# Single-phase pad-mounted transformer, 75 kVA

**Who and why**
- Electricity utilities feeding homes from underground cable. It stands on a concrete pad beside a footpath, and line crews work on it from the front with a hot stick.

**Ratings and duty**
- 7,620 V to 240/120 V, 60 Hz, 95 kV impulse.
- Two 200 A cables loop through. Either can be isolated under load, with at most 15 N·m on the hot stick.
- A blown overload fuse is changed from the front, with the tank still sealed.
- Total loss at full load up to 1,000 W. Oil-filled, top oil rise up to 65 K, no powered cooling.
- Survives a low-voltage short circuit of 35 times rated current.
- Tank holds 50 kPa.

**Size and mass**
- Shut: up to 1,200 wide, 1,350 deep and 900 mm high.
- Up to 900 kg filled, for the utilities' truck cranes.

**Access**
- No live part can be touched with elbows fitted. Enclosure security to IEEE C57.12.28, with the utility's own padlock.
- One person opens it, and it stays open by itself.
- A damaged bushing is changed on site, from outside the tank.

**Must fit**
- High voltage: IEEE 386 200 A wells; 66.7 mm hole, three 3/8 inch studs on 111 mm.
- Low voltage: 5/8-11 studs; 47.5 mm hole, three 3/8 inch studs on 85.7 mm; four-hole pads, 14.3 mm holes at 44.45 mm.
- Earth: two-hole pads of the same pitch.

**Business**
- 1,000 a year. Factory cost up to US$4,000.
- The maker is a general electrical equipment works with machine, plate, moulding, winding and paint shops. Foundries, forges, extruders, press shops, platers, printing bureaus and catalogue suppliers are within reach.

---

Places are in mm: x from the tank's middle, z up from the pad.

## What the ratings ask

The currents are 75,000/7,620 = 9.84 A and 75,000/240 = 312.5 A. A low-voltage short circuit is 35 × 312.5 = 10.9 kA; I design for 12 kA. The pressure test adds to the oil's own head, so the walls see about 55 kPa at the floor.

## Fitting cables, tank and crew on one pad

**1. The cable compartment stands in front of the tank.** The tank is 1,000 wide, 760 high and 715 deep, and the compartment reaches 502 forward. Beside the tank, the same compartment would make the unit about 1,500 wide, against 1,200 allowed. Under the tank, even 450 of cable space would make it 1,210 high, against 900.

**2. One hood hinges at the top and lies back on the cover.** Side doors would leave a fixed roof. The fuse draws 380 along a line 30° upward, and its ring then reaches about z 940, through any roof at 760. The hood turns 182° and rests by its own weight, so it needs no prop.

**3. A low sill carries the lock and guides the cables.** Its lips enter grooves in the hood and press 2.5 into foam. The padlock's shackle passes through an eye on the sill and a cup on the hood, in front of a recessed five-sided bolt. One padlock thus holds the hood and bars the bolt.

## A thin tank that holds pressure

**4. Ribbed 4 mm S355 plate.** The back's middle panel spans 340 between ribs: 0.055 × 340²/(2 × 4²) = 199 MPa as a clamped strip, against a yield of 355. Without ribs, the same stress over the 726 height needs about 8.5 mm of plate. Over back, sides and cover that adds some 85 kg, where the ribs add about 20. The mass limit and the cost both favour ribs.

**5. A 6 mm front.** It carries the bushings, switches, fuse and gauges, which leave little room for ribs; one stands at x = 0. Over 496 it sees 0.055 × 496²/(2 × 6²) = 188 MPa.

**6. A welded cover.** A bolted one needs a long gasket that must stay tight outdoors for the unit's life. The price is that the switches and the backup fuse can be reached only by cutting the seam in a workshop.

**7. A stainless panel round the low-voltage stems.** Ordinary steel closing round a stem at 312.5 A would heat up, so the three stems pass through a 304 insert, 130 × 395 × 6.

## Turns, metal and loss

**8. Ten volts a turn.** That gives 762 high-voltage turns and two low-voltage halves of 12. Two wound core loops, 62 thick and 200 wide, offer 240 cm² net, so the flux density is 10/(4.44 × 60 × 0.024) = 1.56 T.

**9. Aluminium strip for low voltage, copper wire for high.** The strip, 200 × 1.2, weighs about 16 kg; copper of equal resistance would weigh about 32 kg and cost several times as much. The cost aim decides it. In the high-voltage winding, aluminium wire would grow from 2.5 to 3.2 diameter. Even eleven layers would then be nearly 8 thicker, and the window has 5.5 to spare.

**10. Wire of 2.5.** About 790 m at 3.4 Ω loses 9.84² × 3.4 = 329 W. Wire of 2.0 would lose about 510 W and push the total past 1,000 W.

**11. Plain walls are to cool it.** About 900 W over 3 m² at 9 W/m²K gives a mean rise of some 33 K, if the hooded front and the cover above the gas space cool as well as the rest. The oil-wetted back and sides alone, 1.5 m², give some 67 K, and the top oil is hotter than the mean. Fins or radiators would add seams; a heat balance must show whether they are needed.

**12. The core braces the coil.** Pressboard fills the last 5.5 of each window, so the core's outer legs take the winding's outward thrust in a short circuit. End blocks against 10 mm plates back those legs.

## Breaking 200 A by hot stick

**13. A spring-thrown switch under oil for each cable.** A blade moved at hand speed would let the arc burn as long as the operator hesitates. Here the handle turns 90° and stretches a spring past dead centre at 73°. The hand starts the contacts moving, and the spring throws them through the rest of their 56°, to two gaps of about 21 each. The spring pulls 150 N at rest and 600 N at dead centre. On a 47 mm crank it asks at most about 7.7 N·m, and friction brings that to an estimated 10.

**14. A kicker proves the contacts have moved.** A lever driven by the crank starts them at each opening, and forces them on if they have welded. Either the weld breaks, or the handle stops short of its open position.

## Changing a fuse on a sealed tank

**15. A bayonet holder for the fuse that blows on overload.** An internal link would mean a workshop visit for each overload. The sloping housing puts the holder's mouth about 40 above the oil at 25 °C. A cam latch swells a rubber plug in the bore and hooks under the housing's collar.

**16. A backup fuse inside.** It clears faults beyond the bayonet's reach. Such a fault means the transformer itself has failed, so it need not be reached on the pad.

**17. Slack leads behind the bushings.** Each bushing unbolts from outside and draws 90 forward, where its lug is undone. A cleat on the core frame clamps the low-voltage leads, so this doesn't pull on the coil.

## How the pieces are made at 1,000 a year

- **Tank, sill, hood:** laser cut, folded, welded, then powder coated. Dedicated blanking dies would not pay. The two well seats are pressed into the front plate.
- **Bushings:** epoxy moulded round copper stems, with 1° of draft and waisted stems that lock in the resin.
- **Handles:** cast aluminium for the switches; investment-cast stainless for the fuse, whose ring, cams and hook are one piece.
- **Low-voltage pads:** forged copper, then drilled and threaded.
- **Switch insulation:** milled and turned glass laminate.
- **Glands, shafts, contact buttons:** turned.
- **Coil and core:** wound; the core is annealed and opened at its laps to lace it through the coil.
- **Bought:** gauges, relief and drain valves, both fuses, pipe fittings, lugs, weld studs, O-rings, fasteners.

## Order of assembly

1. Weld the open tank, leak-test and coat it.
2. Fit bushings, switches, loop leads, gauges and drain valve.
3. Wind the coil, lace and band the core, frame and dry them, then retighten the tie bolts.
4. Lower them in; fit fuse housing, backup fuse and leads.
5. Weld and test the cover, weld on the hinge leaves, paint the seams, fit the fuse holder, fill with oil.
6. Fit pads, sill and hood; test.

## Check against the brief

- **Voltage:** met; 762/24 = 31.75 = 7,620/240. **95 kV impulse:** to be tested.
- **Isolating 200 A:** to be tested. Only a type test can prove the contacts, which by estimate stay just short of welding on a fault. The pole has no barrier between its two sides. Before release, the blade spring's force and the need for a barrier must be worked out.
- **Switching effort, 15 N·m:** about 10 by estimate; to be tested.
- **Fuse changed from the front:** met, with the cover shut. **Tank still sealed:** missed while the holder is out, since its bore then opens the tank to the air. The housing needs a sprung flap, outside its vent hole, that shuts the bore behind the holder; its room and tightness have to be worked out, and it may make the housing longer. The tank still opens while the holder passes the flap, and the utilities must agree to that before release.
- **Loss, 1,000 W:** about 890 by estimate; to be tested.
- **Oil rise, 65 K:** not shown; the mean lies between about 33 and 67. The heat balance comes before release, with fins on the back if the top oil's rise passes 65 K; then to be tested.
- **Short circuit:** to be tested. The two loop leads run 240 untied, and the low-voltage leads 238 to 430 beyond their cleat, the price of drawing their bushings forward. Their whip and its pull on the stems are still to be calculated; if too great, the leads need more ties, placed so that the bushings still draw 90 forward.
- **50 kPa:** to be tested; the panel stresses are hand estimates, and the front's must be reworked with its holes and the weaker 304 insert.
- **Size:** met; 1,077 of 1,200 over the lifting bolts, 1,217 of 1,350 deep, about 783 of 900 high at the hinge pins' bent tails.
- **Mass, 900 kg:** about 790 by estimate; to be weighed.
- **No live part within reach:** missed on the low-voltage side. Screened elbows cover the wells' live studs, but with the hood open the three low-voltage pads are bare, two of them at 120 V to earth. Those two need insulating covers that also enclose their stems and cable lugs; the room for them beside the neighbouring pads has to be checked. The model that follows has neither these covers nor the fuse housing's flap, and it can't be released without them.
- **Enclosure security:** to be tested.
- **Opening:** it stays open at 182°, met; the lifting effort is to be tested.
- **Bushings changed on site:** to be tested; the leads have the slack for it, but they are stiff, and oil must be drained first.
- **Standard faces:** met; wells 66.7 with studs on 111, low voltage 47.5 with studs on 85.7 and 5/8-11 stems, all pads 14.3 at 44.45.
- **Cost, US$4,000:** not costed; parts and labour have to be priced. Aluminium strip, ribbed plate and the lack of blanking dies serve it.

design.py (build123d, millimetres) builds the pieces and their assembly, and ends with product, the parts list, where each made piece names the folder of its shop programs. Its other words: bodies: what moves as one, the first standing still; joins: how the copies of a body hold; joints: a tree, each at 0 in the pose drawn; stops: copies that meet at the end of a range; followers: pushed along until they touch; springs: their two ends; order: each copy with the way it comes from, and how far; show: about six seconds of the product at work; yearly: how many are made in a year; spec: the ratings, loads, sizes and flows of such a product; tools: tool points with their payload; harnesses: wires and cables with their ends, holds and runs, cut to length; fills: oil, gas, sand, potting or vacuum in a vessel, not drawn. Part 1 of 6:

FILE: design.py
import math
from itertools import accumulate

from build123d import *


# ---- Rating
KVA, HV_VOLTS, LV_VOLTS, HZ, LOOP_AMPS = 75, 7620, 240, 60, 200
HV_AMPS, LV_AMPS = round(1000 * KVA / HV_VOLTS, 2), 1000 * KVA / LV_VOLTS

# ---- Tank. x = 0 is its middle, y = 0 the face of the front plate. Places on the front plate are (x, z).
TANK_W, TANK_H, TANK_D = 1000, 760, 715
SHOULDER_R = 50
WALL, FRONT_T = 4, 6
INNER_W, INNER_H, INNER_D = TANK_W - 2 * WALL, TANK_H - WALL, TANK_D - FRONT_T - WALL
BACK_Y = TANK_D - WALL
COVER_W, COVER_GAP = 850, 1.5  # its seams are ground flush
LEDGE_W = 30  # backs each side seam of the cover
FLOOR_Z = 26  # the floor stands clear of the pad
FLOOR_TOP = FLOOR_Z + WALL
ROOT_GAP, BUTT_GAP = 0.5, 0.15  # for the weld under the front plate, and for that round the LV insert
BASE_T, BASE_TOE, BASE_L = 3, 35, 964
SKID_W, SKID_L, SKID_PITCH, WEEP_D = 48, 704, 196, 12
RIB_T, RIB_H, SIDE_RIB_H, RIB_NOSE, RIB_GAP = 8, 60, 50, 20, 2  # for 0.5 bar in the tank
RIB_X, COVER_RIB_X, SIDE_RIB_PITCH = 170, 150, 215
LIP_T, LIP_D, LIP_X, LIP_TOP, LIP_R = 3, 26, 486, 750, 35
LIFT_YS, LIFT_Z, LIFT_BOSS_D, LIFT_BOSS_L, LIFT_THREAD, LIFT_BOLT_L = (60, 690), 660, 32, 21, 20, 25
LIFT_RIB_Z, LIFT_RIB_L = 555, 150  # behind each boss

# ---- Sill and lock
SHEET = 2  # sill and hood
SILL_D, SILL_H, SILL_STEP, SILL_FOOT = 450, 100, 12, 35
FRONT_LIP_TOP, SIDE_LIP_TOP = 118, 124
SILL_BOLT_Y, SILL_BOLT_ZS, LIP_SCREW_Z = -15, (16, 84), 113
SPACER_T = SILL_STEP
SQUARE_HOLE, NECK_HOLE, CARRIAGE_L, SPACER_W, SPACER_EDGE = 8.5, 11.5, 30, 25, 11
PORT_Y, PORT_Z, PORT_HOLE, PORT_RIM_D, PORT_WELL_D = -347, 52, 44, 54, 38  # the hole takes a 1-1/4 inch conduit
CLEAT_X, CLEAT_Y, CLEAT_L, CLEAT_W, CLEAT_T = 440, -206, 102, 66, 4
ANCHOR_AT, ANCHOR_SLOT = (0, 14), (40, 14)  # for a 1/2 inch anchor bolt
LOCK_Z, LOCK_THREAD, LOCK_PITCH, LOCK_TURNS = 52, 12, 1.75, 13
LOCK_BOLT_XS = (-38, 60)
LOCK_PLATE_T, LOCK_PLATE_H, LOCK_PLATE_EDGE, LOCK_PLATE_HOLE = 12, 40, 20, 14
EYE_X, EYE_T, EYE_H, EYE_REACH, EYE_HOLE = 31, 4, 24, 20, 12
TAB_X0, TAB_X1, TAB_H, TAB_FOOT, TAB_T, TAB_CORNER, TAB_HEAD_HOLE = -94, 26, 80, 48, 3, 8, 22
TAB_BOLT_XS, TAB_BOLT_Y = (-72, 4), -SILL_D - 17
TAB_SQUARE_HOLE, TAB_SET_HOLE = 6.5, 12  # the hood's wide holes let the tab be set to the sill
LOCK_TRAVEL = LOCK_TURNS * LOCK_PITCH
CUP_D, CUP_BORE, CUP_L = 45, 38, 32
CUP_RING_AT, CUP_RING_WIRE, CUP_RING_GAP, CUP_GROOVE_W = 27.5, 2.5, 12, 2.6
PENTA_L, PENTA_R, PENTA_H, PENTA_FLANGE_D, PENTA_FLANGE_T = 28, 11.5, 8, 37.4, 2
PENTA_SHOULDER_D, PENTA_SHOULDER_H, PENTA_POINT_D, PENTA_POINT_L = 20, 1.5, 5, 4
PENTA_HEAD_AT = PENTA_SHOULDER_H + PENTA_FLANGE_T
BOLT_SPRING_WIRE, BOLT_SPRING_DS, BOLT_SPRING_L = 1.2, (36, 23), LOCK_TRAVEL + PENTA_SHOULDER_H

# ---- Hood and hinges; the hood's places are those of the shut hood.
HOOD_BACK, HOOD_D = -16, 486
HOOD_FRONT = HOOD_BACK - HOOD_D
HOOD_IN_W = TANK_W - 2 * SHEET
GROOVE_W, GROOVE_D, GROOVE_BAND_W = 24, 17.5, 12
FRAME_Y = HOOD_BACK - GROOVE_D
BACK_SEAL_T, BACK_SEAL_INSET = 10, 6  # the lips press 2.5 into the seals, which the hood's own weight does
SILL_SEAL_GAP = 7.5
SHELF_Z, FRONT_SHELF_Z, SHELF_Y = SIDE_LIP_TOP + SILL_SEAL_GAP, FRONT_LIP_TOP + SILL_SEAL_GAP, -420
SHELF_L = FRAME_Y - SHEET - SHELF_Y
RETURN_LAP, BAFFLE_FLANGE, BARRIER_LAP, BARRIER_PLAY = 9, 12, 6, 3  # over the sill's step, above the baffle, below the lip's top, and beside the side lips
SILL_SEAL_W, SILL_SEAL_T, SIDE_SEAL_X = 16, 10, LIP_X + 3
HOOD_RIB_Z, HOOD_RIB_H, HOOD_RIB_CROWN, HOOD_RIB_W = 447, 18, 26, 50
HOOD_NOTCH_X, HOOD_NOTCH_W, HOOD_NOTCH_D = 262, 8, 6
HINGE_X, HINGE_Y, HINGE_Z = 309, -11, 770
KNUCKLE_L, KNUCKLE_GAP, KNUCKLE_BORE, LEAF_T, CURL = 36, 1, 8.4, 3, 280
HINGE_L = 2 * KNUCKLE_L + KNUCKLE_GAP
LEAF_FOOT_H, LEAF_CRANK, LEAF_L, LEAF_PLAY, PIN_OUT = 11, 25, 46, 0.3, 1
HINGE_PIN_D, HINGE_PIN_L, PIN_TAIL, PIN_BEND, PIN_BEND_R = 8, HINGE_L + 10, 8, 50, 12
HOOD_LEAF_OUT = (KNUCKLE_L + KNUCKLE_GAP) / 2 - LEAF_PLAY
KEEPER_D, KEEPER_L, KEEPER_POINT_D, KEEPER_TURN = 5, 5, 3.8, 210  # from the pin's tail; with the hood shut it faces into the gap behind the hood
SPOT_D, SPOT_DEPTH, SPOT_SLOPE = 5.2, 2.1, math.tan(math.radians(31))  # a drill's point
KEEPER_AT = HINGE_PIN_D / 2 - SPOT_DEPTH + SPOT_SLOPE * KEEPER_POINT_D / 2 + KEEPER_L
PIN_SPOTS = [Pos(0, 0, HINGE_L / 2 + PIN_OUT + side * HOOD_LEAF_OUT) * Rot(0, 0, KEEPER_TURN) * Rot(0, 90, 0) for side in (-1, 1)]
HOOD_OPEN = round(180 + 2 * math.degrees(math.atan((HINGE_Z - TANK_H) / (HINGE_Y - HOOD_FRONT))), 2)  # it lies on the cover
KEEPER = Rot(KEEPER_TURN + HOOD_OPEN - 180, 0, 0)  # its z is the screw's axis in the shut hood
BOND_AT, HOOD_BOND_X, HOOD_BOND_Y = (-396, 712), -340, -62

# ---- Bushings
STUD_D, STUD_PITCH, STUD_L = 9.525, 25.4 / 16, 48  # 3/8-16 UNC
EAR_R, EAR_D, EAR_HOLE, BUSHING_WALL, DRAFT = 12, 18.5, 11, 4, 1
STUD_COLLAR, EAR_RELIEF_D, EAR_RELIEF_H = (12.5, 3), 14, 4.5  # the stud's weld collar, and the counterbore that clears it
FLANGE_BOW, FLANGE_RIM, FLANGE_RIB, RIB_SPLAY = 0.07, 3, 2.6, 22  # the sides bow out by this share of the stud circle
GASKET_T, GASKET_GAP = 4, 3.2
WELLS_AT = (-294, 195), (-105, 417)  # H1A, H1B
WELL_TILT, WELL_SEAT = 12, 20
SEAT_FOOT_D, SEAT_DROP, SEAT_FLANK, SEAT_FOOT_R, SEAT_EDGE_R = 184, 17, 45, 8, 12  # the seats stand proud all round, with no hollow at their top edge
SEATS_AT = [(x, z - SEAT_DROP) for x, z in WELLS_AT]
SEAT_FACE = Pos(0, 0, WELL_SEAT) * Rot(-WELL_TILT, 0, 0)
WELL_HOLE, WELL_CIRCLE, WELL_BODY_D = 66.7, 111, 63.5  # IEEE 386 bushing well, 200 A
WELL_EAR_H, WELL_MOUTH, WELL_NOSE_D = 18, 33, 57
WELL_MOUTH_D, WELL_BOTTOM_D, WELL_BOTTOM, WELL_PIN_D, WELL_PILOT_END, WELL_FINS, WELL_FIN_T, WELL_GASKET_D = 48.8, 38, -40, 24.6, -4, 12, 3, 86
WELL_CAP_D, WELL_CAP_WALL, WELL_CAP_SKIRT, WELL_CAP_CUP, WELL_CAP_TIP_D, WELL_CAP_BEAD_D, WELL_CAP_PIP_D = 70, 2, 10, 22, 30, 58, 4
WELL_CAP_SEAT, WELL_CAP_RING_D = 6, 48.7  # the ring is 0.8 larger than the well's taper at its depth
WELL_PIN_TIP, WELL_PIN_ROOT, WELL_END, WELL_TAIL = -6, -20, -58, -84
WELL_INSERT_D, WELL_WAIST_D, WELL_WAIST, STUD_RUN_OUT = 16, 14, (-44, -48), 2.5
LV_MIDDLE, LV_STEP = (331, 339), (48, -129)
LVS_AT = [(LV_MIDDLE[0] + k * LV_STEP[0], LV_MIDDLE[1] + k * LV_STEP[1]) for k in (-1, 0, 1)]  # X1, X3, X2
LV_LEAN = math.degrees(math.atan2(LV_STEP[0], -LV_STEP[1]))
INSERT_W, INSERT_L, INSERT_T, INSERT_PROUD = 130, 395, 6, 1
LV_HOLE, LV_CIRCLE, LV_PILOT_D = 47.5, 85.7, 44.5  # pad-mount bushing 5/8
LV_STEM_D, LV_STEM_PITCH = 15.875, 25.4 / 11  # 5/8-11 UNC
LV_EAR_H, LV_NOSE = 20, 51
LV_END, LV_STEM_TIP, LV_PALM_L, LV_PALM_HOLE, LV_PALM_HOLE_AT = -27, 98, 34, 11.1, -64
LV_PILOT_END, LV_SHANK_D, LV_ROD_D, LV_WAIST_D, LV_WAISTS, LV_GASKET_D = -5, 28, 16, 14, ((-16, -12), (34, 38)), 64
LV_PALM_T, LV_PALM_W, LV_PALM_RUN = 0.4 * LV_ROD_D, 1.96 * LV_ROD_D, 1.2 * LV_ROD_D
JAM_NUT_AT, JAM_NUT_FLATS, JAM_NUT_H = 53, 34, 10
SPADE_AT = JAM_NUT_AT + JAM_NUT_H
SPADE_L, SPADE_W, SPADE_T, SPADE_EDGE, SPADE_BARREL_D, SPADE_THREAD_L = 139, 86, 10, 15, 38, 40
SPADE_BARREL_L, SPADE_ROOT, SPADE_ROOT_W, SPADE_SHOULDER, SPADE_R = 58, 24, 26, 55, 8
NEMA_HOLE, NEMA_PITCH = 14.3, 44.45  # NEMA pad
SPADE_HOLES = [(0, side * NEMA_PITCH / 2, SPADE_L - SPADE_EDGE - row * NEMA_PITCH) for row in (0, 1) for side in (-1, 1)]

# ---- Small fittings on the front plate
GROUND_X, GROUND_Z, GROUND_LEG, GROUND_H, GROUND_T, GROUND_HOLE_AT, GROUND_HOLE_OUT = 350, 55, 100, 38, 5, 27, 32
GROUND_BOLT_AT = (GROUND_X - GROUND_HOLE_AT, GROUND_Z)
STRAP_W, STRAP_HOLE, STRAP_BEND_R = 38, 16.5, 8
STRAP_T = 2  # it carries the whole current of an LV fault to earth
STRAP_BOW, STRAP_LANDS = ((-45, 0), (-70, 20), (-85, 72), (-108, 72)), -138  # along the strap from the stem, and outward
STRAP_L = math.dist(LVS_AT[2], GROUND_BOLT_AT)
STRAP_LEAN = math.degrees(math.atan2(GROUND_BOLT_AT[0] - LVS_AT[2][0], LVS_AT[2][1] - GROUND_Z))
PARKING_AT, PARKING_LEAN, PARKING_T = (-214, 296), 41, 3
PARKING_W, PARKING_OUT, PARKING_SLOT, PARKING_SLOT_END = 66, 36, 35, -6
RAIL_AT, RAIL_W, RAIL_OUT, RAIL_D, RAIL_R = (3, 136), 160, 98, 10, 15
NAME_AT, NAME_W, NAME_H, NAME_OUT, NAME_T = (88, 437), 91, 104, 17, 0.5
FILL_AT, THERMO_AT, LEVEL_AT, RELIEF_AT, DRAIN_AT = (91, 702), (91, 610), (222, 656), (327, 702), (165, 85)
NPT_QUARTER, NPT_HALF, NPT_ONE = (13.7, 25.4 / 18), (21.3, 25.4 / 14), (33.4, 25.4 / 11.5)  # diameter, pitch
BOSS_D, RELIEF_BOSS_D, BOSS_OUT, NIPPLE_OUT = 38, 25, 16, 40
BOSS_L, RELIEF_BOSS_L = 24, 17.5  # half couplings to ASME B16.11, let into the plate
NIPPLE_L, NIPPLE_BORE, NIPPLE_THREAD_L = 50.8, 24.3, 20  # schedule 80 pipe, let through the plate
FITTING_PLAY, LEVEL_THREAD_L = 0.4, 13
THERMO_D, THERMO_FACE, THERMO_DIAL_D, THERMO_DIAL_AT, THERMO_BACK, THERMO_BEZEL = 84, 55, 68, 45, 30, 5
THERMO_BULB_D, THERMO_BULB_L = 12, 100  # in the top oil
PANE_T, PANE_SUNK, DIAL_T, THERMO_READS, THERMO_PEAK, LEVEL_READS = 2, 3, 1, 165, 120, 150
LEVEL_SIDE, LEVEL_R, LEVEL_BORE, LEVEL_SCREWS, LEVEL_PAD_T, LEVEL_GASKET_T = 66, 9, 34, 44, 20, 2
LEVEL_SEAT, LEVEL_FACE, LEVEL_DIAL_D, LEVEL_DIAL_AT, LEVEL_SCREW_SEAT = 21.6, 42, 46, 34, 36
FLOAT_PIVOT, FLOAT_ARM, FLOAT_DROOP, FLOAT_SWING, ARBOR_D = -24, 68, 15, 25, 3  # at mid-scale the arm hangs down to the oil's level at 25 C
OIL_LITRES = 370  # at 25 C it stands at the gauge's middle mark, 24 under the fuse's vent; swollen by 7%, still under the fuse's mouth
RELIEF_TIP, RELIEF_LIFT = 40, 3
VALVE_IN, VALVE_MID, VALVE_OUT, VALVE_BORE = 26, 75, 112, 14
VALVE_STEM_D, VALVE_PITCH, VALVE_TURNS, WHEEL_D, WHEEL_UP = 9, 2, 6, 58, 62

# ---- Load-break switches; depths run inward from the face of the front plate.
SWITCHES_AT = (-349, 375), (-308, 540)  # A, B
SWITCH_BOSS_D, SWITCH_BOSS_L, GLAND_THREAD, GLAND_PITCH, GLAND_NUT_FLATS, GLAND_NUT_H, GLAND_TIP = 58, 6, 36, 1.5, 46, 12, -24
GLAND_FLAT, GLAND_FLAT_END, GLAND_FLANGE_D, GLAND_SPIGOT_D = 16.5, 1, 60, 24
GLAND_POCKET_D, GLAND_LAND_D, GLAND_GASKET_D = 50, 49, 46
FLAT_GASKET_T, FLAT_GASKET_GAP = 3, 2.5  # squeezed to its stop, it fills 85 to 89% of its pocket
SHAFT_D, SHAFT_PLAY, SHAFT_END_D, SHAFT_TIP, HANDLE_PIN_D, HANDLE_PIN_AT = 14, 0.06, 12, -46, 5, -36
SHAFT_RINGS, RING_GROOVE_D, RING_GROOVE_W = (-12, 2), 11.1, 2.4  # for O-rings 11 x 1.8
HANDLE_AT, HUB_D, HUB_L, HANDLE_WEB = GLAND_TIP - 0.5, 32, 27, 8
HANDLE_EYE_AT, HANDLE_EYE_D, HANDLE_EYE_HOLE, POINTER_AT, POINTER_R, POINTER_L = -43, 44, 23, -10, 4, 45
HANDLE_BORE_L = HANDLE_AT - SHAFT_TIP + 1
FRAME_SIDE, FRAME_T, POST_PITCH = 114, 4, 94
BASE_AT, CRANK_AT, TOGGLE_AT, ARM_AT, MID_AT, DECK_AT = 15, 19.5, 40, 60.5, 69, 136
CRANK_T, ARM_T, LEVER_W, LEVER_HUB_D, TAIL_W = 6, 8, 22, 32, 18
SPACER_D, SPACER_BORE, SPACER_L = 12, 7, MID_AT - BASE_AT - FRAME_T
POST_D, POST_L, POST_THREAD_L, DECK_SCREW_L = 16, DECK_AT - MID_AT - FRAME_T, 20, 25
TOGGLE_R, TOGGLE_PIN_D, TOGGLE_POST_D, HOOK_SEAT_D, HOOK_SEAT_W = 47, 10, 13, 8, 4.4
HANDLE_THROW = 90
CRANK_SHUT, ARM_SHUT, ROTOR_THROW = 146, 253, 56  # the spring passes dead centre 17 degrees before either end of the handle's throw
DEAD_CENTRE = 180 - ARM_SHUT + CRANK_SHUT
TOGGLE_SPAN = 2 * TOGGLE_R * math.sin(math.radians(ARM_SHUT - CRANK_SHUT) / 2)
TAIL_SHUT = 90 - ROTOR_THROW / 2
BUFFER_D, BUFFER_T, BUFFER_COLLAR_D, BUFFER_COLLAR_T, OVERRUN = 33, 12, 18, 3, 10  # the buffers stop the rotor within so many degrees
KICKER_AT, KICKER_HUB_D, KICKER_BORE, KICKER_BOSS_R = (-POST_PITCH / 2, -POST_PITCH / 2), 18, SPACER_D + 0.2, 13.5  # it turns on a spacer of the frame
KICKER_LEVER, KICKER_FINGER = (((19, -23), 10), ((27, 0), 9), ((21, 42), 7)), (((-38, -22), 7), ((-23, -9.5), 5))  # centres and radii
KICKER_SWING = 13
ROTOR_BORE, ROTOR_D, ROTOR_BODY_D, ROTOR_FLATS, ROTOR_END_PLAY, ROTOR_THREAD_L = 24, 23.8, 30, 18, 0.4, 21
ROTOR_BUSH_D, ROTOR_BUSH_LEAD, ROTOR_BUSH_JOINT = 27, 0.5, 0.3  # wrapped bush ISO 3547 in an H7 seat, as long as the stop plate is thick
TERMINAL_D, TERMINAL_L = 10, 25
DECK_T, PAD_T, PAD_W, PAD_BORE = 8, 15, 26, 17
BLADE_T, BLADE_W, BLADE_R, BLADE_HUB_D, BLADE_SLIT, BLADE_SLIT_FROM, BLADE_SPRING_L = 4, 16, 63, 38, 3, 35, 18  # the open blades leave two gaps of over 20
BLADE_TIP_FROM, BLADE_TIP_L, BLADE_TIP_W, BLADE_RAMP, BLADE_RAMP_W = 44, 16, 4, 20, 3
CONTACT_R, CONTACT_T, CONTACT_SCREWS, CONTACT_BEVEL, CONTACT_RAMP = 78, 6, 36, 1, 30
CONTACT_W, CONTACT_L, CONTACT_TONGUE, TONGUE_W, CONTACT_TIP_L, CONTACT_TIP_W = 24, CONTACT_SCREWS + 20, 29, 22, 13, 5
CARRIER_L, CARRIER_T, CARRIER_HUB_D, DRIVE_PIN_R, DRIVE_PIN_D, DRIVE_PIN_L, DRIVE_PIN_HOLE = 72, CONTACT_T - 0.4, 34, 28, 4, 14, 4.3
# Springs: wire, outside, working coils, free length
TOGGLE_COIL = (4, 26, 10, 85.5)  # pulls 150 N at rest and 600 N at dead centre
BLADE_COIL = (2.5, 24, 3, 26.5)  # presses 110 N
CONTACT_AT = DECK_AT + DECK_T + PAD_T
CONTACT_BACK = CONTACT_AT + CONTACT_T
TOGGLE_SPRING_L = TOGGLE_SPAN + HOOK_SEAT_D + 2 * TOGGLE_COIL[0]
ROTOR_END = CONTACT_BACK + BLADE_T + BLADE_SPRING_L
ROTOR_SQUARES = (ARM_AT, ARM_AT + ARM_T), (CONTACT_AT - BLADE_T, CONTACT_BACK + BLADE_T / 2)
LINK_W, LINK_T, LINK_KNEE = 25, 3, (-7, -65)

# ---- Bayonet fuse; lengths run outward along its axis from the middle of the neck.
FUSE_AT, FUSE_OUT, FUSE_SLOPE = (-138, 658), 9, 30
FUSE_NECK_D, FUSE_NECK_PITCH, FUSE_NECK_END, FUSE_NUT_D, FUSE_NUT_H, FUSE_DRAFT = 64, 3, 13.5, 84, 12, 0.6
FUSE_BARREL_D, FUSE_BORE, FUSE_MOUTH = 36, 25, 71
FUSE_COLLAR_D, FUSE_COLLAR_AT, FUSE_FLARE_D, FUSE_FLARE_AT = 44, FUSE_MOUTH - 7, 33, FUSE_MOUTH - 6.5
FUSE_FLANGE_D, FUSE_GASKET_D, STOP_RING_BORE, STOP_RING_D, FUSE_SEAT, FUSE_SEAT_STOCK = 96, 80, 86, 100, FRONT_T + FLAT_GASKET_GAP, 0.6
FUSE_THROAT, FUSE_SOCKET_L, FUSE_THREAD_AT, FUSE_FLAT, FUSE_FLANGE_T, FUSE_VENT_D, FUSE_VENT_AT = 21, 25, 1.5, 30.5, 7, 4, -23
VENT_PLUG_D, VENT_PLUG_L, VENT_HEAD_D, VENT_HEAD_T, VENT_LIFT, VENT_FLUTE_D, VENT_RIB = 4.5, 6, 8, 1.2, 1, 1.8, (3, 1)
FUSE_TUBE_D, FUSE_TUBE_TOP, FUSE_TUBE_END, FUSE_CONTACTS = 32, -38, -300, (-190, -275)
FUSE_PORTS, FUSE_PORT_D = (FUSE_TUBE_TOP - 50, sum(FUSE_CONTACTS) / 2), 10  # oil in, arc gas out
BLOCK_W, BLOCK_H, BLOCK_UP, BLOCK_T, BLOCK_THREAD_L = 78, 50, 30, 16, 16
BUTTON_D, BUTTON_HOLE, BUTTON_BORE, BUTTON_HEAD_L, BUTTON_SEAT, BUTTON_SPRING_L, BUTTON_SCREW_L = 6, 6.5, 8.5, 4, 21, 10, 8
BUTTON_COIL = (1, 7.5, 5, 13)  # presses 22 N
FUSE_PIN_HEAD_D, FUSE_PIN_HEAD_L, FUSE_PIN_FLATS, FUSE_PIN_THREAD_L, FUSE_PIN_RELIEF_D, FUSE_PIN_RELIEF_L = 14, 6, 11, 13, 7.6, 3
CARTRIDGE_D, CARTRIDGE_TOP, CARTRIDGE_L, CARTRIDGE_THREAD_L = 19, -175, 115, 25
PLUG_AT, PLUG_L, PLUG_WASHER, STEM_D, STEM_END, PLUG_BORE = 40, 18, (8.4, 24, 2), 8, 20, 7.7
PLUG_END_D, PLUG_CROWN_D, PLUG_BAND, PLUG_FLANK = 19.5, 25.6, 4, 4  # free, it only wipes the bore; latched, it fills 93% of its room
ROD_D, ROD_TOP, ROD_THREAD_L, ROD_STUD_L, ROD_RELIEF_D, ROD_RELIEF_L = 16, PLUG_AT - PLUG_WASHER[2], 21, 23, 8, 3
CAP_D, CAP_AT, CAP_TOP, CAP_BORE, CAM_AT, STEM_HEAD_D, STEM_TIP, CAM_PIN_D = 42, FUSE_MOUTH + 1, 86, 8.2, 99, 16, 122, 5
CAM_LIFT, CAM_HUB_R, CAM_LOBE_R, CAM_BORE, CAM_CHEEK, CAM_GAP = CAM_AT - CAP_TOP, 8.5, 6, 5.2, 5, STEM_HEAD_D + 1
FUSE_RING_AT, FUSE_RING_D, FUSE_RING_HOLE, TAG_AT, TAG_D, TAG_HOLE, TAG_NECK = (47, 0), 44, 24, (22, -35), 26, 6, 10
FUSE_HANDLE_T, HEEL_AT, HEEL_L = 6, 13.5, 5
LATCH_AT, LATCH_T, LATCH_TOE, LATCH_DROP = 25, 5, 19, CAM_AT - FUSE_COLLAR_AT + 2.5  # the toe lies just under the collar, and swings clear of its rim
CAM_STROKE = CAM_LIFT - CAM_HUB_R
CAM_OVER = math.hypot(CAM_HUB_R - CAM_LOBE_R, CAM_LIFT - CAM_LOBE_R) + CAM_LOBE_R - CAM_LIFT  # the lobe passes centre 20 degrees before the latch is home
FUSE_DRAW = 380
FUSE_WALL = Rot(FUSE_SLOPE, 0, 0) * Pos(0, 0, -FUSE_OUT)  # the face of the front plate, seen from the housing
TRAY_W, TRAY_T, TRAY_AT, TRAY_SCREWS, TRAY_EAR_T = 100, 2, 28, 49, 6
TRAY_FLOOR, TRAY_RIM, TRAY_KNEE, TRAY_NOSE = -36, -11, -54, -86

# ---- Core and coil
CORE_BUILD, CORE_STRIP, WINDOW_W, WINDOW_H, WINDOW_R = 62, 200, 90, 232, 4  # 240 cm2 net, 1.56 T at 10 V a turn
LOOP_W, LOOP_H = WINDOW_W + 2 * CORE_BUILD, WINDOW_H + 2 * CORE_BUILD
BAND_W, BAND_T = 19, 0.5
LOOP_X = LOOP_W / 2 + BAND_T
MOUNT_X, MOUNT_PITCH, MOUNT_T, MOUNT_W, MOUNT_L, MOUNT_HOLE, MOUNT_STUD_L = 1.5 * SKID_PITCH, 120, 10, 60, 200, 14, 25
PAN_T, PAN_IN, PAN_H, LINER_T, LINER_W, LINER_Y = 4, 204, 42, 2, 84, 53
SIDE_LINER_T, END_BLOCK_T, END_BLOCK_W, END_PLATE_T, END_EYE_UP, END_EYE_D = 1.5, 45, 130, 10, 30, 20
CORE_END = 2 * LOOP_X
PAN_END = CORE_END + END_BLOCK_T
PAN_Z = LOOP_H / 2 + LINER_T + PAN_T  # from the middle of the core to the back of each pan
CORE_Y, CORE_Z = 430, FLOOR_TOP + MOUNT_T + PAN_Z
TIE_X, TIE_Y, TIE_L, TIE_THREAD_L, THIN_NUT_H = 238, 72, 400, 49, 6
DISC_SPRING, DISCS = (12.2, 25, 1.65), 6  # as tightened: each stack has given 2.4, and presses 2.9 kN
COIL_H, LV_H, HV_H = 220, 200, 190
FORM_W, FORM_L, FORM_R = 126, 224, 3
LV_TURNS, LV_STRIP_T, HV_TURNS, HV_WIRE_D, CORE_SHEET = 12, 1.2, 762, 2.5, 0.23  # turns in each LV half
BUILDS = (3, 18, 5, 34, 5, 18, 1)  # the HV winding has 11 layers of 70 turns, with 0.5 of paper between them; the window leaves 5.5 for the coil's bulge and its packing
FORM, LV_INNER, BARRIER_INNER, HV, BARRIER_OUTER, LV_OUTER, WRAP = range(len(BUILDS))
UNDER = (0, *accumulate(BUILDS))
COIL_SIDE = FORM_W / 2 + UNDER[-1]
DUCT, STICK_W, STICK_XS = 6, 6, (-52, 0, 52)  # an oil duct under each layer at both ends of the coil
WEDGE_T, WINDOW_PAD_T, PACKING_T = (FORM_L - CORE_STRIP) / 2, (WINDOW_H - COIL_H) / 2, LOOP_X + WINDOW_W / 2 - COIL_SIDE
BAR_W, BAR_R, LEAD_X, FLAG_PITCH, FLAG_HOLE = 40, 6, 26, 40, 13.5  # two holes to DIN 43673
X1_JOINT, X2_JOINT, X3_JOINT = LVS_AT[0][1] - CORE_Z, 215, 160  # above the middle of the core
HV_TAB_W, HV_TAB_T, HV_JOINT, HV_TAB_LAP = 16, 0.8, 160, 40  # soft ribbon, 0.8 A/mm2
STAY_X, STAY_YS, STAY_W, STAY_T, STAY_LUG_W = 100, (70, 260), 40, 5, 40
CORE_EARTH_T, CORE_EARTH_W, CORE_EARTH_NIP, CORE_EARTH_BOLT_UP = 0.5, 24, 0.02, 25
CORE_EARTH_X, CORE_EARTH_Z, CORE_EARTH_END = LOOP_W / 2 - 3, -95, BAND_W / 2  # from the middle of a loop
BACKUP_D, BACKUP_L, BACKUP_UP, BACKUP_CAP_L, BACKUP_STUD_L = 56, 240, 92, 25, 20
SADDLE_X, SADDLE_T, SADDLE_W, SADDLE_STUDS, SADDLE_HOLE, SADDLE_CAP_H, SADDLE_GAP = 42, 25, 176, 150, 10, 50, 0.25  # the studs stand 43 from the fuse
SADDLE_STUD_L, SUPPORT_T, SUPPORT_REACH, SUPPORT_TIE_AT = 170, 8, 190, 170
BRACE_X, BRACE_T, BRACE_FOOT, BRACE_HEEL, BRACE_STUD_YS, BRACE_STUD_L = 185, 25, 25, -20, (-76, -38), 40
BRACE_BACK, BRACE_CAP_H, BRACE_END, BRACE_NECK, BRACE_R, BRACE_HOLE, BRACE_NIP = 25, 35, 25, 38, 7, 10, 0.5  # the seats are this much smaller than the sleeved leads
BAR_BLOCK_H = 36
H2_Z = 520  # the stud that earths the HV winding, on a rib of the back wall

# ---- Fasteners: across flats, height of head, height of nut; washers: bore, outside, thickness
HEXAGONS = {4: (7, 2.8, 3.2), 5: (8, 3.5, 4.7), 6: (10, 4, 5.2), 8: (13, 5.3, 6.8), STUD_D: (14.3, 6, 8.3), 10: (16, 6.4, 8.4), 12: (18, 7.5, 10.8), 20: (30, 12.5, 18)}
WASHERS = {6: (6.4, 12, 1.6), 8: (8.4, 16, 1.6), 10: (10.5, 20, 2), 12: (13, 24, 2.5)}
SPRING_WASHERS = {6: (6.1, 11.8, 1.6), 8: (8.1, 14.8, 2), 10: (10.2, 18.1, 2.2)}
CONICAL_WASHERS = {10: (10.5, 23, 2.5), 12: (13, 29, 3)}  # as tightened
WASHER_T = {d: size[2] for d, size in WASHERS.items()}
SPRING_T = {d: size[2] for d, size in SPRING_WASHERS.items()}
CROWN = 0.96  # the share of a hexagon's width that its chamfers leave flat
PITCH = {4: 0.7, 5: 0.8, 6: 1, 8: 1.25, 10: 1.5, 20: 2.5}
CLEAR = {4: 4.5, 5: 5.5, 6: 6.6, 8: 9, 10: 11, 12: 14}
TAB_WASHER, ROTOR_WASHER, LOCK_WASHER, MOUNT_WASHER, WIDE_WASHER = (6.4, 18, 1.6), (8.4, 24, 2), (8.4, 24, 2), (10.5, 30, 2.5), (13, 37, 3)
STUD_FLANGE_D, STUD_FLANGE_H = 7.5, 0.5

# ---- Leads in mm2, and their lugs by lead and stud: palm width and thickness, flat and reach from the stud, barrel across and long
LV_WIRE, LOOP_WIRE, HV_WIRE, BOND_WIRE = 185, 95, 10, 6
WELL_LUG_TURNS, LINE_LUG_TURNS, BOND_LUG_TURNS = (0, 135), (70, 55), (165, 180)
LV_LEAD_D, HV_LEAD_D = 19, 5.2  # over the sleeve
ANGLED_LUG_H = 40
LUGS = {(LOOP_WIRE, 10): (25, 3.5, 13, 50, 17, 24), (HV_WIRE, 10): (16, 2, 11, 27, 6.8, 9), (HV_WIRE, 8): (12.5, 2, 8.5, 23, 6.8, 9), (HV_WIRE, 6): (12.5, 2, 8.5, 23, 6.8, 9),
        (LV_WIRE, 10): (32, 5, 15, 65, 24, 34), (LV_WIRE, 12): (37, 5, 21, 71, 24, 34), (BOND_WIRE, 6): (10, 1.7, 6.5, 19, 5.5, 8)}
LUG_T = {section: size[1] for (section, _), size in LUGS.items()}

ON_FACE = (Align.CENTER, Align.CENTER, Align.MIN)
SIDES = (-1, 1)


# ======================================================================== Sketches and features that many pieces share

def polar(radius, angle):
    return radius * math.cos(math.radians(angle)), radius * math.sin(math.radians(angle))


def outline(plane, *corners):
    with BuildSketch(plane) as shape:
        Polygon(*corners, align=None)
    return shape.sketch


def half_section(*corners):
    """(radius, z) corners of a round piece."""
    return outline(Plane.XZ, *corners)


def bent_section(plane, path, thick, radius):
    """A strip along the corners of its middle line, each bend with the given inside radius."""
    path = [Vector(*p) for p in path]
    ways = [(b - a).normalized() for a, b in zip(path, path[1:])]
    lefts = [Vector(-w.Y, w.X) for w in ways]
    mitres = [lefts[0], *((a + b) / (1 + a.dot(b)) for a, b in zip(lefts, lefts[1:])), lefts[-1]]
    turns = [a.cross(b).Z for a, b in zip(ways, ways[1:])]
    with BuildSketch(plane) as section:
        with BuildLine():
            for side in SIDES:
                FilletPolyline(*[p + m * side * thick / 2 for p, m in zip(path, mitres)], radius=[radius if turn * side > 0 else radius + thick for turn in turns])
            for end in (0, -1):
                Line(path[end] - mitres[end] * thick / 2, path[end] + mitres[end] * thick / 2)
        make_face()
    return section.sketch


def arch(inset, bottom):
    """The tank's outline seen from the front, drawn in by inset and cut off at bottom."""
    with BuildSketch() as shape:
        with Locations((0, bottom)):
            Rectangle(TANK_W - 2 * inset, TANK_H - inset - bottom, align=(Align.CENTER, Align.MIN))
        fillet(shape.vertices().group_by(Axis.Y)[-1], SHOULDER_R - inset)
    return shape.sketch


def curl_section(start):
    """A hinge knuckle, rolled on from the angle start."""
    with BuildSketch(Plane.YZ) as section:
        Circle(KNUCKLE_BORE / 2 + LEAF_T)
        Circle(KNUCKLE_BORE / 2, mode=Mode.SUBTRACT)
        Polygon((0, 0), polar(2 * KNUCKLE_BORE, start + CURL), polar(2 * KNUCKLE_BORE, start), align=None, mode=Mode.SUBTRACT)
    return section.sketch


def three_ears(plane, circle, radius):
    """Three bowed sides round a stud circle, with corners of the given radius."""
    with BuildSketch(plane) as shape:
        with BuildLine():
            for ear in (-90, 30, 150):
                SagittaArc(polar(circle / 2, ear), polar(circle / 2, ear + 120), -FLANGE_BOW * circle)
        make_face()
        offset(amount=radius)
    return shape.sketch


def rotor_square(play):
    """The section that keys arm and carrier to the switch rotor."""
    with BuildSketch() as shape:
        Circle((ROTOR_D + play) / 2)
        Rectangle(ROTOR_FLATS + play, ROTOR_FLATS + play, mode=Mode.INTERSECT)
    return shape.sketch


def stop_slot(start, throw):
    """The slot at whose ends a toggle pin stops."""
    play = 0.5
    short = math.degrees(play / TOGGLE_R)
    with BuildSketch() as shape:
        with BuildLine(mode=Mode.PRIVATE):
            track = CenterArc((0, 0), TOGGLE_R, start + short, throw - 2 * short)
        SlotArc(track, TOGGLE_PIN_D + 2 * play)
    return shape.sketch


def boss(d, z0, z1, plane=Plane.XY, mode=Mode.ADD):
    """A round from z0 to z1 along the plane's normal, on the piece that is being built."""
    with Locations(plane.offset(min(z0, z1))):
        Cylinder(d / 2, abs(z1 - z0), align=ON_FACE, mode=mode)


def bore(d, z0, z1, plane=Plane.XY):
    boss(d, z0, z1, plane, Mode.SUBTRACT)


def blind_thread(d, pitch, mouth, depth):
    """A tapped hole from z = mouth; the drill goes two pitches further."""
    bore(d, mouth, mouth + depth)
    bore(round(d - pitch + 0.001, 1), mouth, mouth + depth + math.copysign(2 * pitch, depth))


def hexagon(flats, z0, z1):
    """A hexagon with its corners turned off at both ends."""
    corner = flats / math.sqrt(3) + 0.1
    drop = (corner - CROWN * flats / 2) * math.tan(math.radians(30))
    with BuildPart() as head:
        with BuildSketch(Plane.XY.offset(z0)):
            RegularPolygon(flats / 2, 6, major_radius=False)
        extrude(amount=z1 - z0)
        revolve(half_section((0, z0), (CROWN * flats / 2, z0), (corner, z0 + drop), (corner, z1 - drop), (CROWN * flats / 2, z1), (0, z1)), Axis.Z, mode=Mode.INTERSECT)
    return head.part


def ring(inside, outside, length):
    with BuildPart() as piece:
        with BuildSketch():
            Circle(outside / 2)
            Circle(inside / 2, mode=Mode.SUBTRACT)
        extrude(amount=length)
    return piece.part


def slab(length, width, thick):
    with BuildPart() as piece:
        with BuildSketch():
            Rectangle(length, width)
        extrude(amount=thick)
    return piece.part


def mirrored(shape):
    with BuildPart() as piece:
        mirror(shape, about=Plane.YZ)
    return piece.part


# ======================================================================== Tank

def insert_outline(gap=0):
    with BuildSketch() as shape:
        RectangleRounded(INSERT_W - 2 * gap, INSERT_L - 2 * gap, 3, rotation=LV_LEAN)
    return shape.sketch


def keyed_hole(d, flat):
    play = 0.3
    with BuildSketch() as hole:
        Circle(d / 2 + play)
        split(bisect_by=Plane.YZ.offset(flat + play), keep=Keep.BOTTOM)
    return hole.sketch


def front_plate_blank():
    window = insert_outline()
    fuse_hole = keyed_hole(FUSE_NECK_D, FUSE_FLAT)
    with BuildPart() as blank:
        extrude(arch(WALL, FLOOR_Z + ROOT_GAP), -FRONT_T)
        with BuildSketch():
            with Locations(LV_MIDDLE):
                add(window)
            with Locations(*SWITCHES_AT):
                Circle(GLAND_POCKET_D / 2)
            with Locations(FUSE_AT):
                add(fuse_hole)
            with Locations(LEVEL_AT):
                Circle(LEVEL_BORE / 2)
            for place, d in ((FILL_AT, BOSS_D), (THERMO_AT, BOSS_D), (RELIEF_AT, RELIEF_BOSS_D), (DRAIN_AT, NPT_ONE[0])):
                with Locations(place):
                    Circle((d + FITTING_PLAY) / 2)
        extrude(amount=-FRONT_T, mode=Mode.SUBTRACT)
    return blank.part


def well_seat(under):
    """A cone with a slanted top, which tilts the well up toward the hot stick; its skin lies so far under the plate's face."""
    flank = math.radians(SEAT_FLANK)
    foot, rim, rise = SEAT_FOOT_D / 2 - under * math.tan(flank / 2), SEAT_FOOT_D / 2 + SEAT_FOOT_R, 2 * WELL_SEAT
    with BuildPart() as seat:
        with BuildSketch(Plane.XZ.shift_origin((0, 0, -under))) as section:
            Polygon((0, -FRONT_T), (rim, -FRONT_T), (rim, 0), (foot, 0), (foot - rise / math.tan(flank), rise), (0, rise), align=None)
            fillet(section.vertices().group_by(Axis.Y)[1].sort_by(Axis.X)[0], SEAT_FOOT_R + under)
        revolve(axis=Axis.Z)
        top = Plane(Pos(0, SEAT_DROP) * SEAT_FACE).offset(-under)
        split(bisect_by=top, keep=Keep.BOTTOM)
        fillet(seat.faces().filter_by(top).edges(), SEAT_EDGE_R - under)
    return seat.part


def make_front_plate():
    """The wells' seats are pressed into it, and pierced afterwards."""
    blank, outside, inside = front_plate_blank(), well_seat(0), well_seat(FRONT_T)
    with BuildPart() as plate:
        add(blank)
        with Locations(*SEATS_AT):
            add(outside)
            add(inside, mode=Mode.SUBTRACT)
        with Locations(*[Pos(place) * SEAT_FACE for place in WELLS_AT]):
            bore(WELL_HOLE, -2 * FRONT_T, 0)
    return plate.part


def make_lv_insert():
    """Non-magnetic, so that no ring of steel closes round an LV stem."""
    with BuildPart() as plate:
        extrude(insert_outline(BUTT_GAP), -INSERT_T)
        with Locations(*[(k * LV_STEP[0], k * LV_STEP[1]) for k in (-1, 0, 1)]):
            Hole(LV_HOLE / 2)
    return plate.part


def make_back_plate():
    with BuildPart() as plate:
        extrude(arch(WALL, 0), -WALL)
        with GridLocations(SKID_PITCH, 0, 5, 1):
            Hole(WEEP_D / 2)  # drains and airs each bay under the floor
    return plate.part


def make_tank_side():
    top = TANK_H - WALL / 2
    with BuildPart() as side:
        extrude(bent_section(Plane.XZ, [(-WALL / 2, 0), (-WALL / 2, top), ((COVER_W - TANK_W) / 2, top)], WALL, SHOULDER_R - WALL), TANK_D / 2, both=True)
    return side.part


def make_cover():
    return slab(COVER_W - 2 * COVER_GAP, TANK_D, WALL)


def make_cover_ledge():
    """The cover lies on it, and it keeps the closing weld's spatter out of the tank"""
    return slab(LEDGE_W, INNER_D, WALL)


def sniped_rib(length):
    """It lies along z and stands on y = 0; its ends are sniped, so that they make no hard spot in the plate."""
    snipe = RIB_H - RIB_NOSE
    with BuildPart() as rib:
        extrude(outline(Plane.YZ, (0, 0), (RIB_NOSE, 0), (RIB_H, snipe), (RIB_H, length - snipe), (RIB_NOSE, length), (0, length)), RIB_T / 2, both=True)
    return rib.part


def make_cover_rib():
    return sniped_rib(INNER_D - 2 * RIB_GAP)


def make_floor():
    return slab(INNER_W, INNER_D, WALL)


def make_floor_angle():
    """Open, and seal welded all round, so that blast and coat reach the whole underside of the floor"""
    with BuildPart() as angle:
        extrude(bent_section(Plane.XZ, [(0, FLOOR_Z), (0, WALL / 2), (SKID_W - WALL / 2, WALL / 2)], WALL, WALL), SKID_L / 2, both=True)
    return angle.part


def make_base_angle():
    web = BACK_Y - SKID_L - BASE_T / 2
    with BuildPart() as angle:
        extrude(bent_section(Plane.YZ, [(web, FLOOR_Z), (web, BASE_T / 2), (-BASE_TOE, BASE_T / 2)], BASE_T, BASE_T), BASE_L / 2, both=True)
    return angle.part


def make_wall_stiffener():
    return sniped_rib(INNER_H - FLOOR_TOP - RIB_GAP)


def make_side_stiffener():
    """It stands on the floor and runs up into the shoulder"""
    length = INNER_H - FLOOR_TOP
    with BuildPart() as rib:
        with BuildSketch(Plane.YZ) as shape:
            Polygon((0, 0), (RIB_NOSE, 0), (SIDE_RIB_H, SIDE_RIB_H - RIB_NOSE), (SIDE_RIB_H, length), (0, length), align=None)
            fillet(shape.vertices().group_by(Axis.Y)[-1].sort_by(Axis.X)[0], SHOULDER_R - WALL)
        extrude(amount=RIB_T / 2, both=True)
    return rib.part


def make_tank_lip():
    """The tongue that enters the hood's groove; the sill bolts to its ends."""
    x, top = LIP_X - LIP_T / 2, LIP_TOP - LIP_T / 2
    with BuildPart() as lip:
        extrude(bent_section(Plane.XZ, [(-x, 0), (-x, top), (x, top), (x, 0)], LIP_T, LIP_R), LIP_D)
        with BuildSketch(Plane.YZ):
            with Locations(*[(SILL_BOLT_Y, z) for z in SILL_BOLT_ZS]):
                Circle(CLEAR[8] / 2)
            with Locations((SILL_BOLT_Y, LIP_SCREW_Z)):
                Circle(CLEAR[5] / 2)
        extrude(amount=LIP_X, both=True, mode=Mode.SUBTRACT)
    return lip.part


def weld_boss(outside, thread, length, out, edge=1):
    """It stands out from the wall at z = 0; the rest of its length lies in the wall's hole."""
    with BuildPart() as piece:
        boss(outside, out - length, out)
        chamfer(piece.edges().sort_by(Axis.Z)[-1], edge)
        Hole(thread / 2)
    return piece.part


def make_lifting_boss():
    return weld_boss(LIFT_BOSS_D, LIFT_THREAD, LIFT_BOSS_L, LIFT_BOSS_L)


def make_lifting_rib():
    return sniped_rib(LIFT_RIB_L)


def make_pipe_boss():
    return weld_boss(BOSS_D, NPT_HALF[0], BOSS_L, BOSS_OUT)  # 1/2 NPT


def make_relief_boss():
    return weld_boss(RELIEF_BOSS_D, NPT_QUARTER[0], RELIEF_BOSS_L, BOSS_OUT)  # 1/4 NPT


def make_drain_nipple():
    return weld_boss(NPT_ONE[0], NIPPLE_BORE, NIPPLE_L, NIPPLE_OUT, 1.5)  # 1 NPT


def make_switch_boss():
    """It keys the gland, and its back is the floor of the gasket's pocket in the front plate."""
    hole = keyed_hole(GLAND_THREAD, GLAND_FLAT)
    with BuildPart() as piece:
        with BuildSketch():
            Circle(SWITCH_BOSS_D / 2)
            add(hole, mode=Mode.SUBTRACT)
        extrude(amount=SWITCH_BOSS_L)
    return piece.part


def make_fuse_stop_ring():
    """It holds the fuse's gasket in, and the housing's flange comes home on it"""
    return ring(STOP_RING_BORE, STOP_RING_D, FLAT_GASKET_GAP)


def make_level_pad():
    with BuildPart() as pad:
        with BuildSketch():
            RectangleRounded(LEVEL_SIDE, LEVEL_SIDE, LEVEL_R)
            Circle(LEVEL_BORE / 2, mode=Mode.SUBTRACT)
        extrude(amount=LEVEL_PAD_T)
        with GridLocations(LEVEL_SCREWS, LEVEL_SCREWS, 2, 2):
            blind_thread(5, PITCH[5], LEVEL_PAD_T, -LEVEL_THREAD_L)
    return pad.part

def make_parking_stand():
    leg, web = (PARKING_W - PARKING_T) / 2, PARKING_OUT - PARKING_T / 2
    with BuildPart() as stand:
        extrude(bent_section(Plane.XZ, [(-leg, 0), (-leg, web), (leg, web), (leg, 0)], PARKING_T, PARKING_T), PARKING_W / 2, both=True)
        with BuildSketch():
            with Locations((0, PARKING_SLOT_END + PARKING_W / 2)):
                SlotCenterToCenter(PARKING_W, PARKING_SLOT, rotation=90)
        extrude(amount=PARKING_OUT, mode=Mode.SUBTRACT)
    return stand.part


def make_ground_bracket():
    """Each leg is a NEMA two-hole pad."""
    web = GROUND_LEG - GROUND_T / 2
    with BuildPart() as bracket:
        extrude(bent_section(Plane.XZ, [(-GROUND_T / 2, 0), (-GROUND_T / 2, web), (-GROUND_LEG, web)], GROUND_T, GROUND_T), GROUND_H / 2, both=True)
        with Locations((-GROUND_HOLE_AT, 0), (-GROUND_HOLE_AT - NEMA_PITCH, 0)):
            bore(NEMA_HOLE, 0, GROUND_LEG)
        with Locations((0, 0, GROUND_HOLE_OUT), (0, 0, GROUND_HOLE_OUT + NEMA_PITCH)):
            bore(NEMA_HOLE, -GROUND_T, 0, Plane.YZ)
    return bracket.part


def make_ground_rail():
    """The loop that cable screens and working earths are clamped to."""
    with BuildPart() as rail:
        with BuildLine(Plane.XZ):
            FilletPolyline((-RAIL_W / 2, 0), (-RAIL_W / 2, RAIL_OUT), (RAIL_W / 2, RAIL_OUT), (RAIL_W / 2, 0), radius=RAIL_R)
        with BuildSketch():
            with Locations((-RAIL_W / 2, 0)):
                Circle(RAIL_D / 2)
        sweep()
    return rail.part


def make_nameplate_bracket():
    leg, web = (NAME_W - SHEET) / 2, NAME_OUT - SHEET / 2
    with BuildPart() as bracket:
        extrude(bent_section(Plane.XZ, [(-leg, 0), (-leg, web), (leg, web), (leg, 0)], SHEET, SHEET), NAME_H / 2, both=True)
    return bracket.part


def make_nameplate():
    with BuildPart() as plate:
        with BuildSketch():
            RectangleRounded(NAME_W, NAME_H, 4)
        extrude(amount=NAME_T)
    return plate.part


# ======================================================================== Sill and lock

def sill_rail(length, lip_top, corners, lap):
    """A length of the sill's section along y, outer face at x = 0. At each corner end the bends are relieved and foot and step mitred; wall and lip run on by lap."""
    half, bend = SHEET / 2, 2 * SHEET
    lip_in = SILL_STEP + SHEET
    with BuildPart() as rail:
        path = [(-SILL_FOOT, half), (-half, half), (-half, SILL_H - half), (-SILL_STEP - half, SILL_H - half), (-SILL_STEP - half, lip_top)]
        extrude(bent_section(Plane.XZ, path, SHEET, SHEET), length / 2, both=True)
        for end in corners:
            def plan(z, *points):
                return outline(Plane.XY.offset(z), *[(-inward, end * (length / 2 - back)) for inward, back in points])
            extrude(plan(0, (0, 0), (0, bend), (bend, bend), (SILL_FOOT, SILL_FOOT), (SILL_FOOT, 0)), SILL_H / 2, mode=Mode.SUBTRACT)
            extrude(plan(SILL_H / 2, (0, 0), (0, bend), (bend, bend), (lip_in - bend, lip_in - bend), (lip_in - bend, lip_in), (lip_in, lip_in), (lip_in, 0)), SILL_H, mode=Mode.SUBTRACT)
            extrude(plan(bend, (0, SHEET - lap), (0, bend), (SHEET, bend), (SHEET, SHEET - lap)), SILL_H - 2 * bend)
            if lap:
                extrude(plan(SILL_H + SHEET, (SILL_STEP, lip_in - lap), (SILL_STEP, lip_in), (lip_in, lip_in), (lip_in, lip_in - lap)), lip_top - SILL_H - SHEET)
    return rail.part


def sill_side():
    rail = sill_rail(SILL_D, SIDE_LIP_TOP, [-1], SHEET)
    with BuildPart() as side:
        with Locations((0, -SILL_D / 2)):
            add(rail)
        Box(SILL_FOOT, BASE_TOE + 1, 2 * SHEET, align=(Align.MAX, Align.MAX, Align.MIN), mode=Mode.SUBTRACT)  # the foot ends at the tank's toe
        with BuildSketch(Plane.YZ):
            with Locations(*[(SILL_BOLT_Y, z) for z in SILL_BOLT_ZS]):
                Rectangle(SQUARE_HOLE, SQUARE_HOLE)
            with Locations((SILL_BOLT_Y, LIP_SCREW_Z)):
                Circle(CLEAR[5] / 2)
        extrude(amount=-SILL_FOOT, mode=Mode.SUBTRACT)
    return side.part


def make_sill_right():
    blank = sill_side()
    with BuildPart() as side:
        add(blank)
        with Locations((0, PORT_Y, PORT_Z)):
            bore(PORT_HOLE, -SHEET, 0, Plane.YZ)
    return side.part


def make_sill_left():
    return mirrored(sill_side())


def make_sill_front():
    rail = sill_rail(TANK_W, FRONT_LIP_TOP, SIDES, 0)
    with BuildPart() as front:
        add(rail, rotation=(0, 0, -90))
        with BuildSketch(Plane.XZ):
            with Locations(*[(x, LOCK_Z) for x in LOCK_BOLT_XS]):
                Rectangle(SQUARE_HOLE, SQUARE_HOLE)
            with Locations((0, LOCK_Z)):
                Circle(CLEAR[LOCK_THREAD] / 2)
        extrude(amount=-SHEET, mode=Mode.SUBTRACT)
    return front.part


def make_sill_spacer():
    """Fills the step between the sill's wall and the tank's lip"""
    pitch = SILL_BOLT_ZS[1] - SILL_BOLT_ZS[0]
    with BuildPart() as spacer:
        with BuildSketch(Plane.YZ):
            Rectangle(SPACER_W, pitch + 2 * SPACER_EDGE)
            with GridLocations(0, pitch, 1, 2):
                Circle(NECK_HOLE / 2, mode=Mode.SUBTRACT)
        extrude(amount=SPACER_T / 2, both=True)
    return spacer.part


def make_hold_down_cleat():
    with BuildPart() as cleat:
        with BuildSketch():
            RectangleRounded(CLEAT_L, CLEAT_W, 6)
            with Locations(ANCHOR_AT):
                SlotOverall(*ANCHOR_SLOT, mode=Mode.SUBTRACT)
        extrude(amount=CLEAT_T)
    return cleat.part


def make_lock_plate():
    """The lock's nut; its wide holes let it be lined up with the bolt"""
    with BuildPart() as plate:
        with BuildSketch():
            with Locations((sum(LOCK_BOLT_XS) / 2, 0)):
                Rectangle(LOCK_BOLT_XS[1] - LOCK_BOLT_XS[0] + 2 * LOCK_PLATE_EDGE, LOCK_PLATE_H)
            with Locations(*[(x, 0) for x in LOCK_BOLT_XS]):
                Circle(LOCK_PLATE_HOLE / 2, mode=Mode.SUBTRACT)
            Circle(LOCK_THREAD / 2, mode=Mode.SUBTRACT)
        extrude(amount=LOCK_PLATE_T)
    return plate.part


def make_padlock_eye():
    with BuildPart() as eye:
        with BuildSketch(Plane.YZ):
            Rectangle(EYE_REACH, EYE_H, align=(Align.MAX, Align.CENTER))
            with Locations((-EYE_REACH, 0)):
                Circle(EYE_H / 2)
                Circle(EYE_HOLE / 2, mode=Mode.SUBTRACT)
        extrude(amount=EYE_T / 2, both=True)
    return eye.part


def make_lock_tab():
    with BuildPart() as tab:
        extrude(bent_section(Plane.YZ.offset(TAB_X0), [(-TAB_FOOT, -TAB_T / 2), (-TAB_T / 2, -TAB_T / 2), (-TAB_T / 2, -TAB_H)], TAB_T, TAB_T), TAB_X1 - TAB_X0)
        chamfer(tab.edges().filter_by(Axis.Y).group_by(Axis.Z)[0], TAB_CORNER)
        with Locations((0, 0, LOCK_Z - SILL_H)):
            bore(CLEAR[LOCK_THREAD], 0, TAB_T, Plane.XZ)
        with Locations((LOCK_BOLT_XS[0], 0, LOCK_Z - SILL_H)):
            bore(TAB_HEAD_HOLE, 0, TAB_T, Plane.XZ)  # goes over the head of a carriage bolt
        with BuildSketch():
            with Locations(*[(x, TAB_BOLT_Y + SILL_D) for x in TAB_BOLT_XS]):
                Rectangle(TAB_SQUARE_HOLE, TAB_SQUARE_HOLE)
        extrude(amount=-TAB_T, mode=Mode.SUBTRACT)
    return tab.part
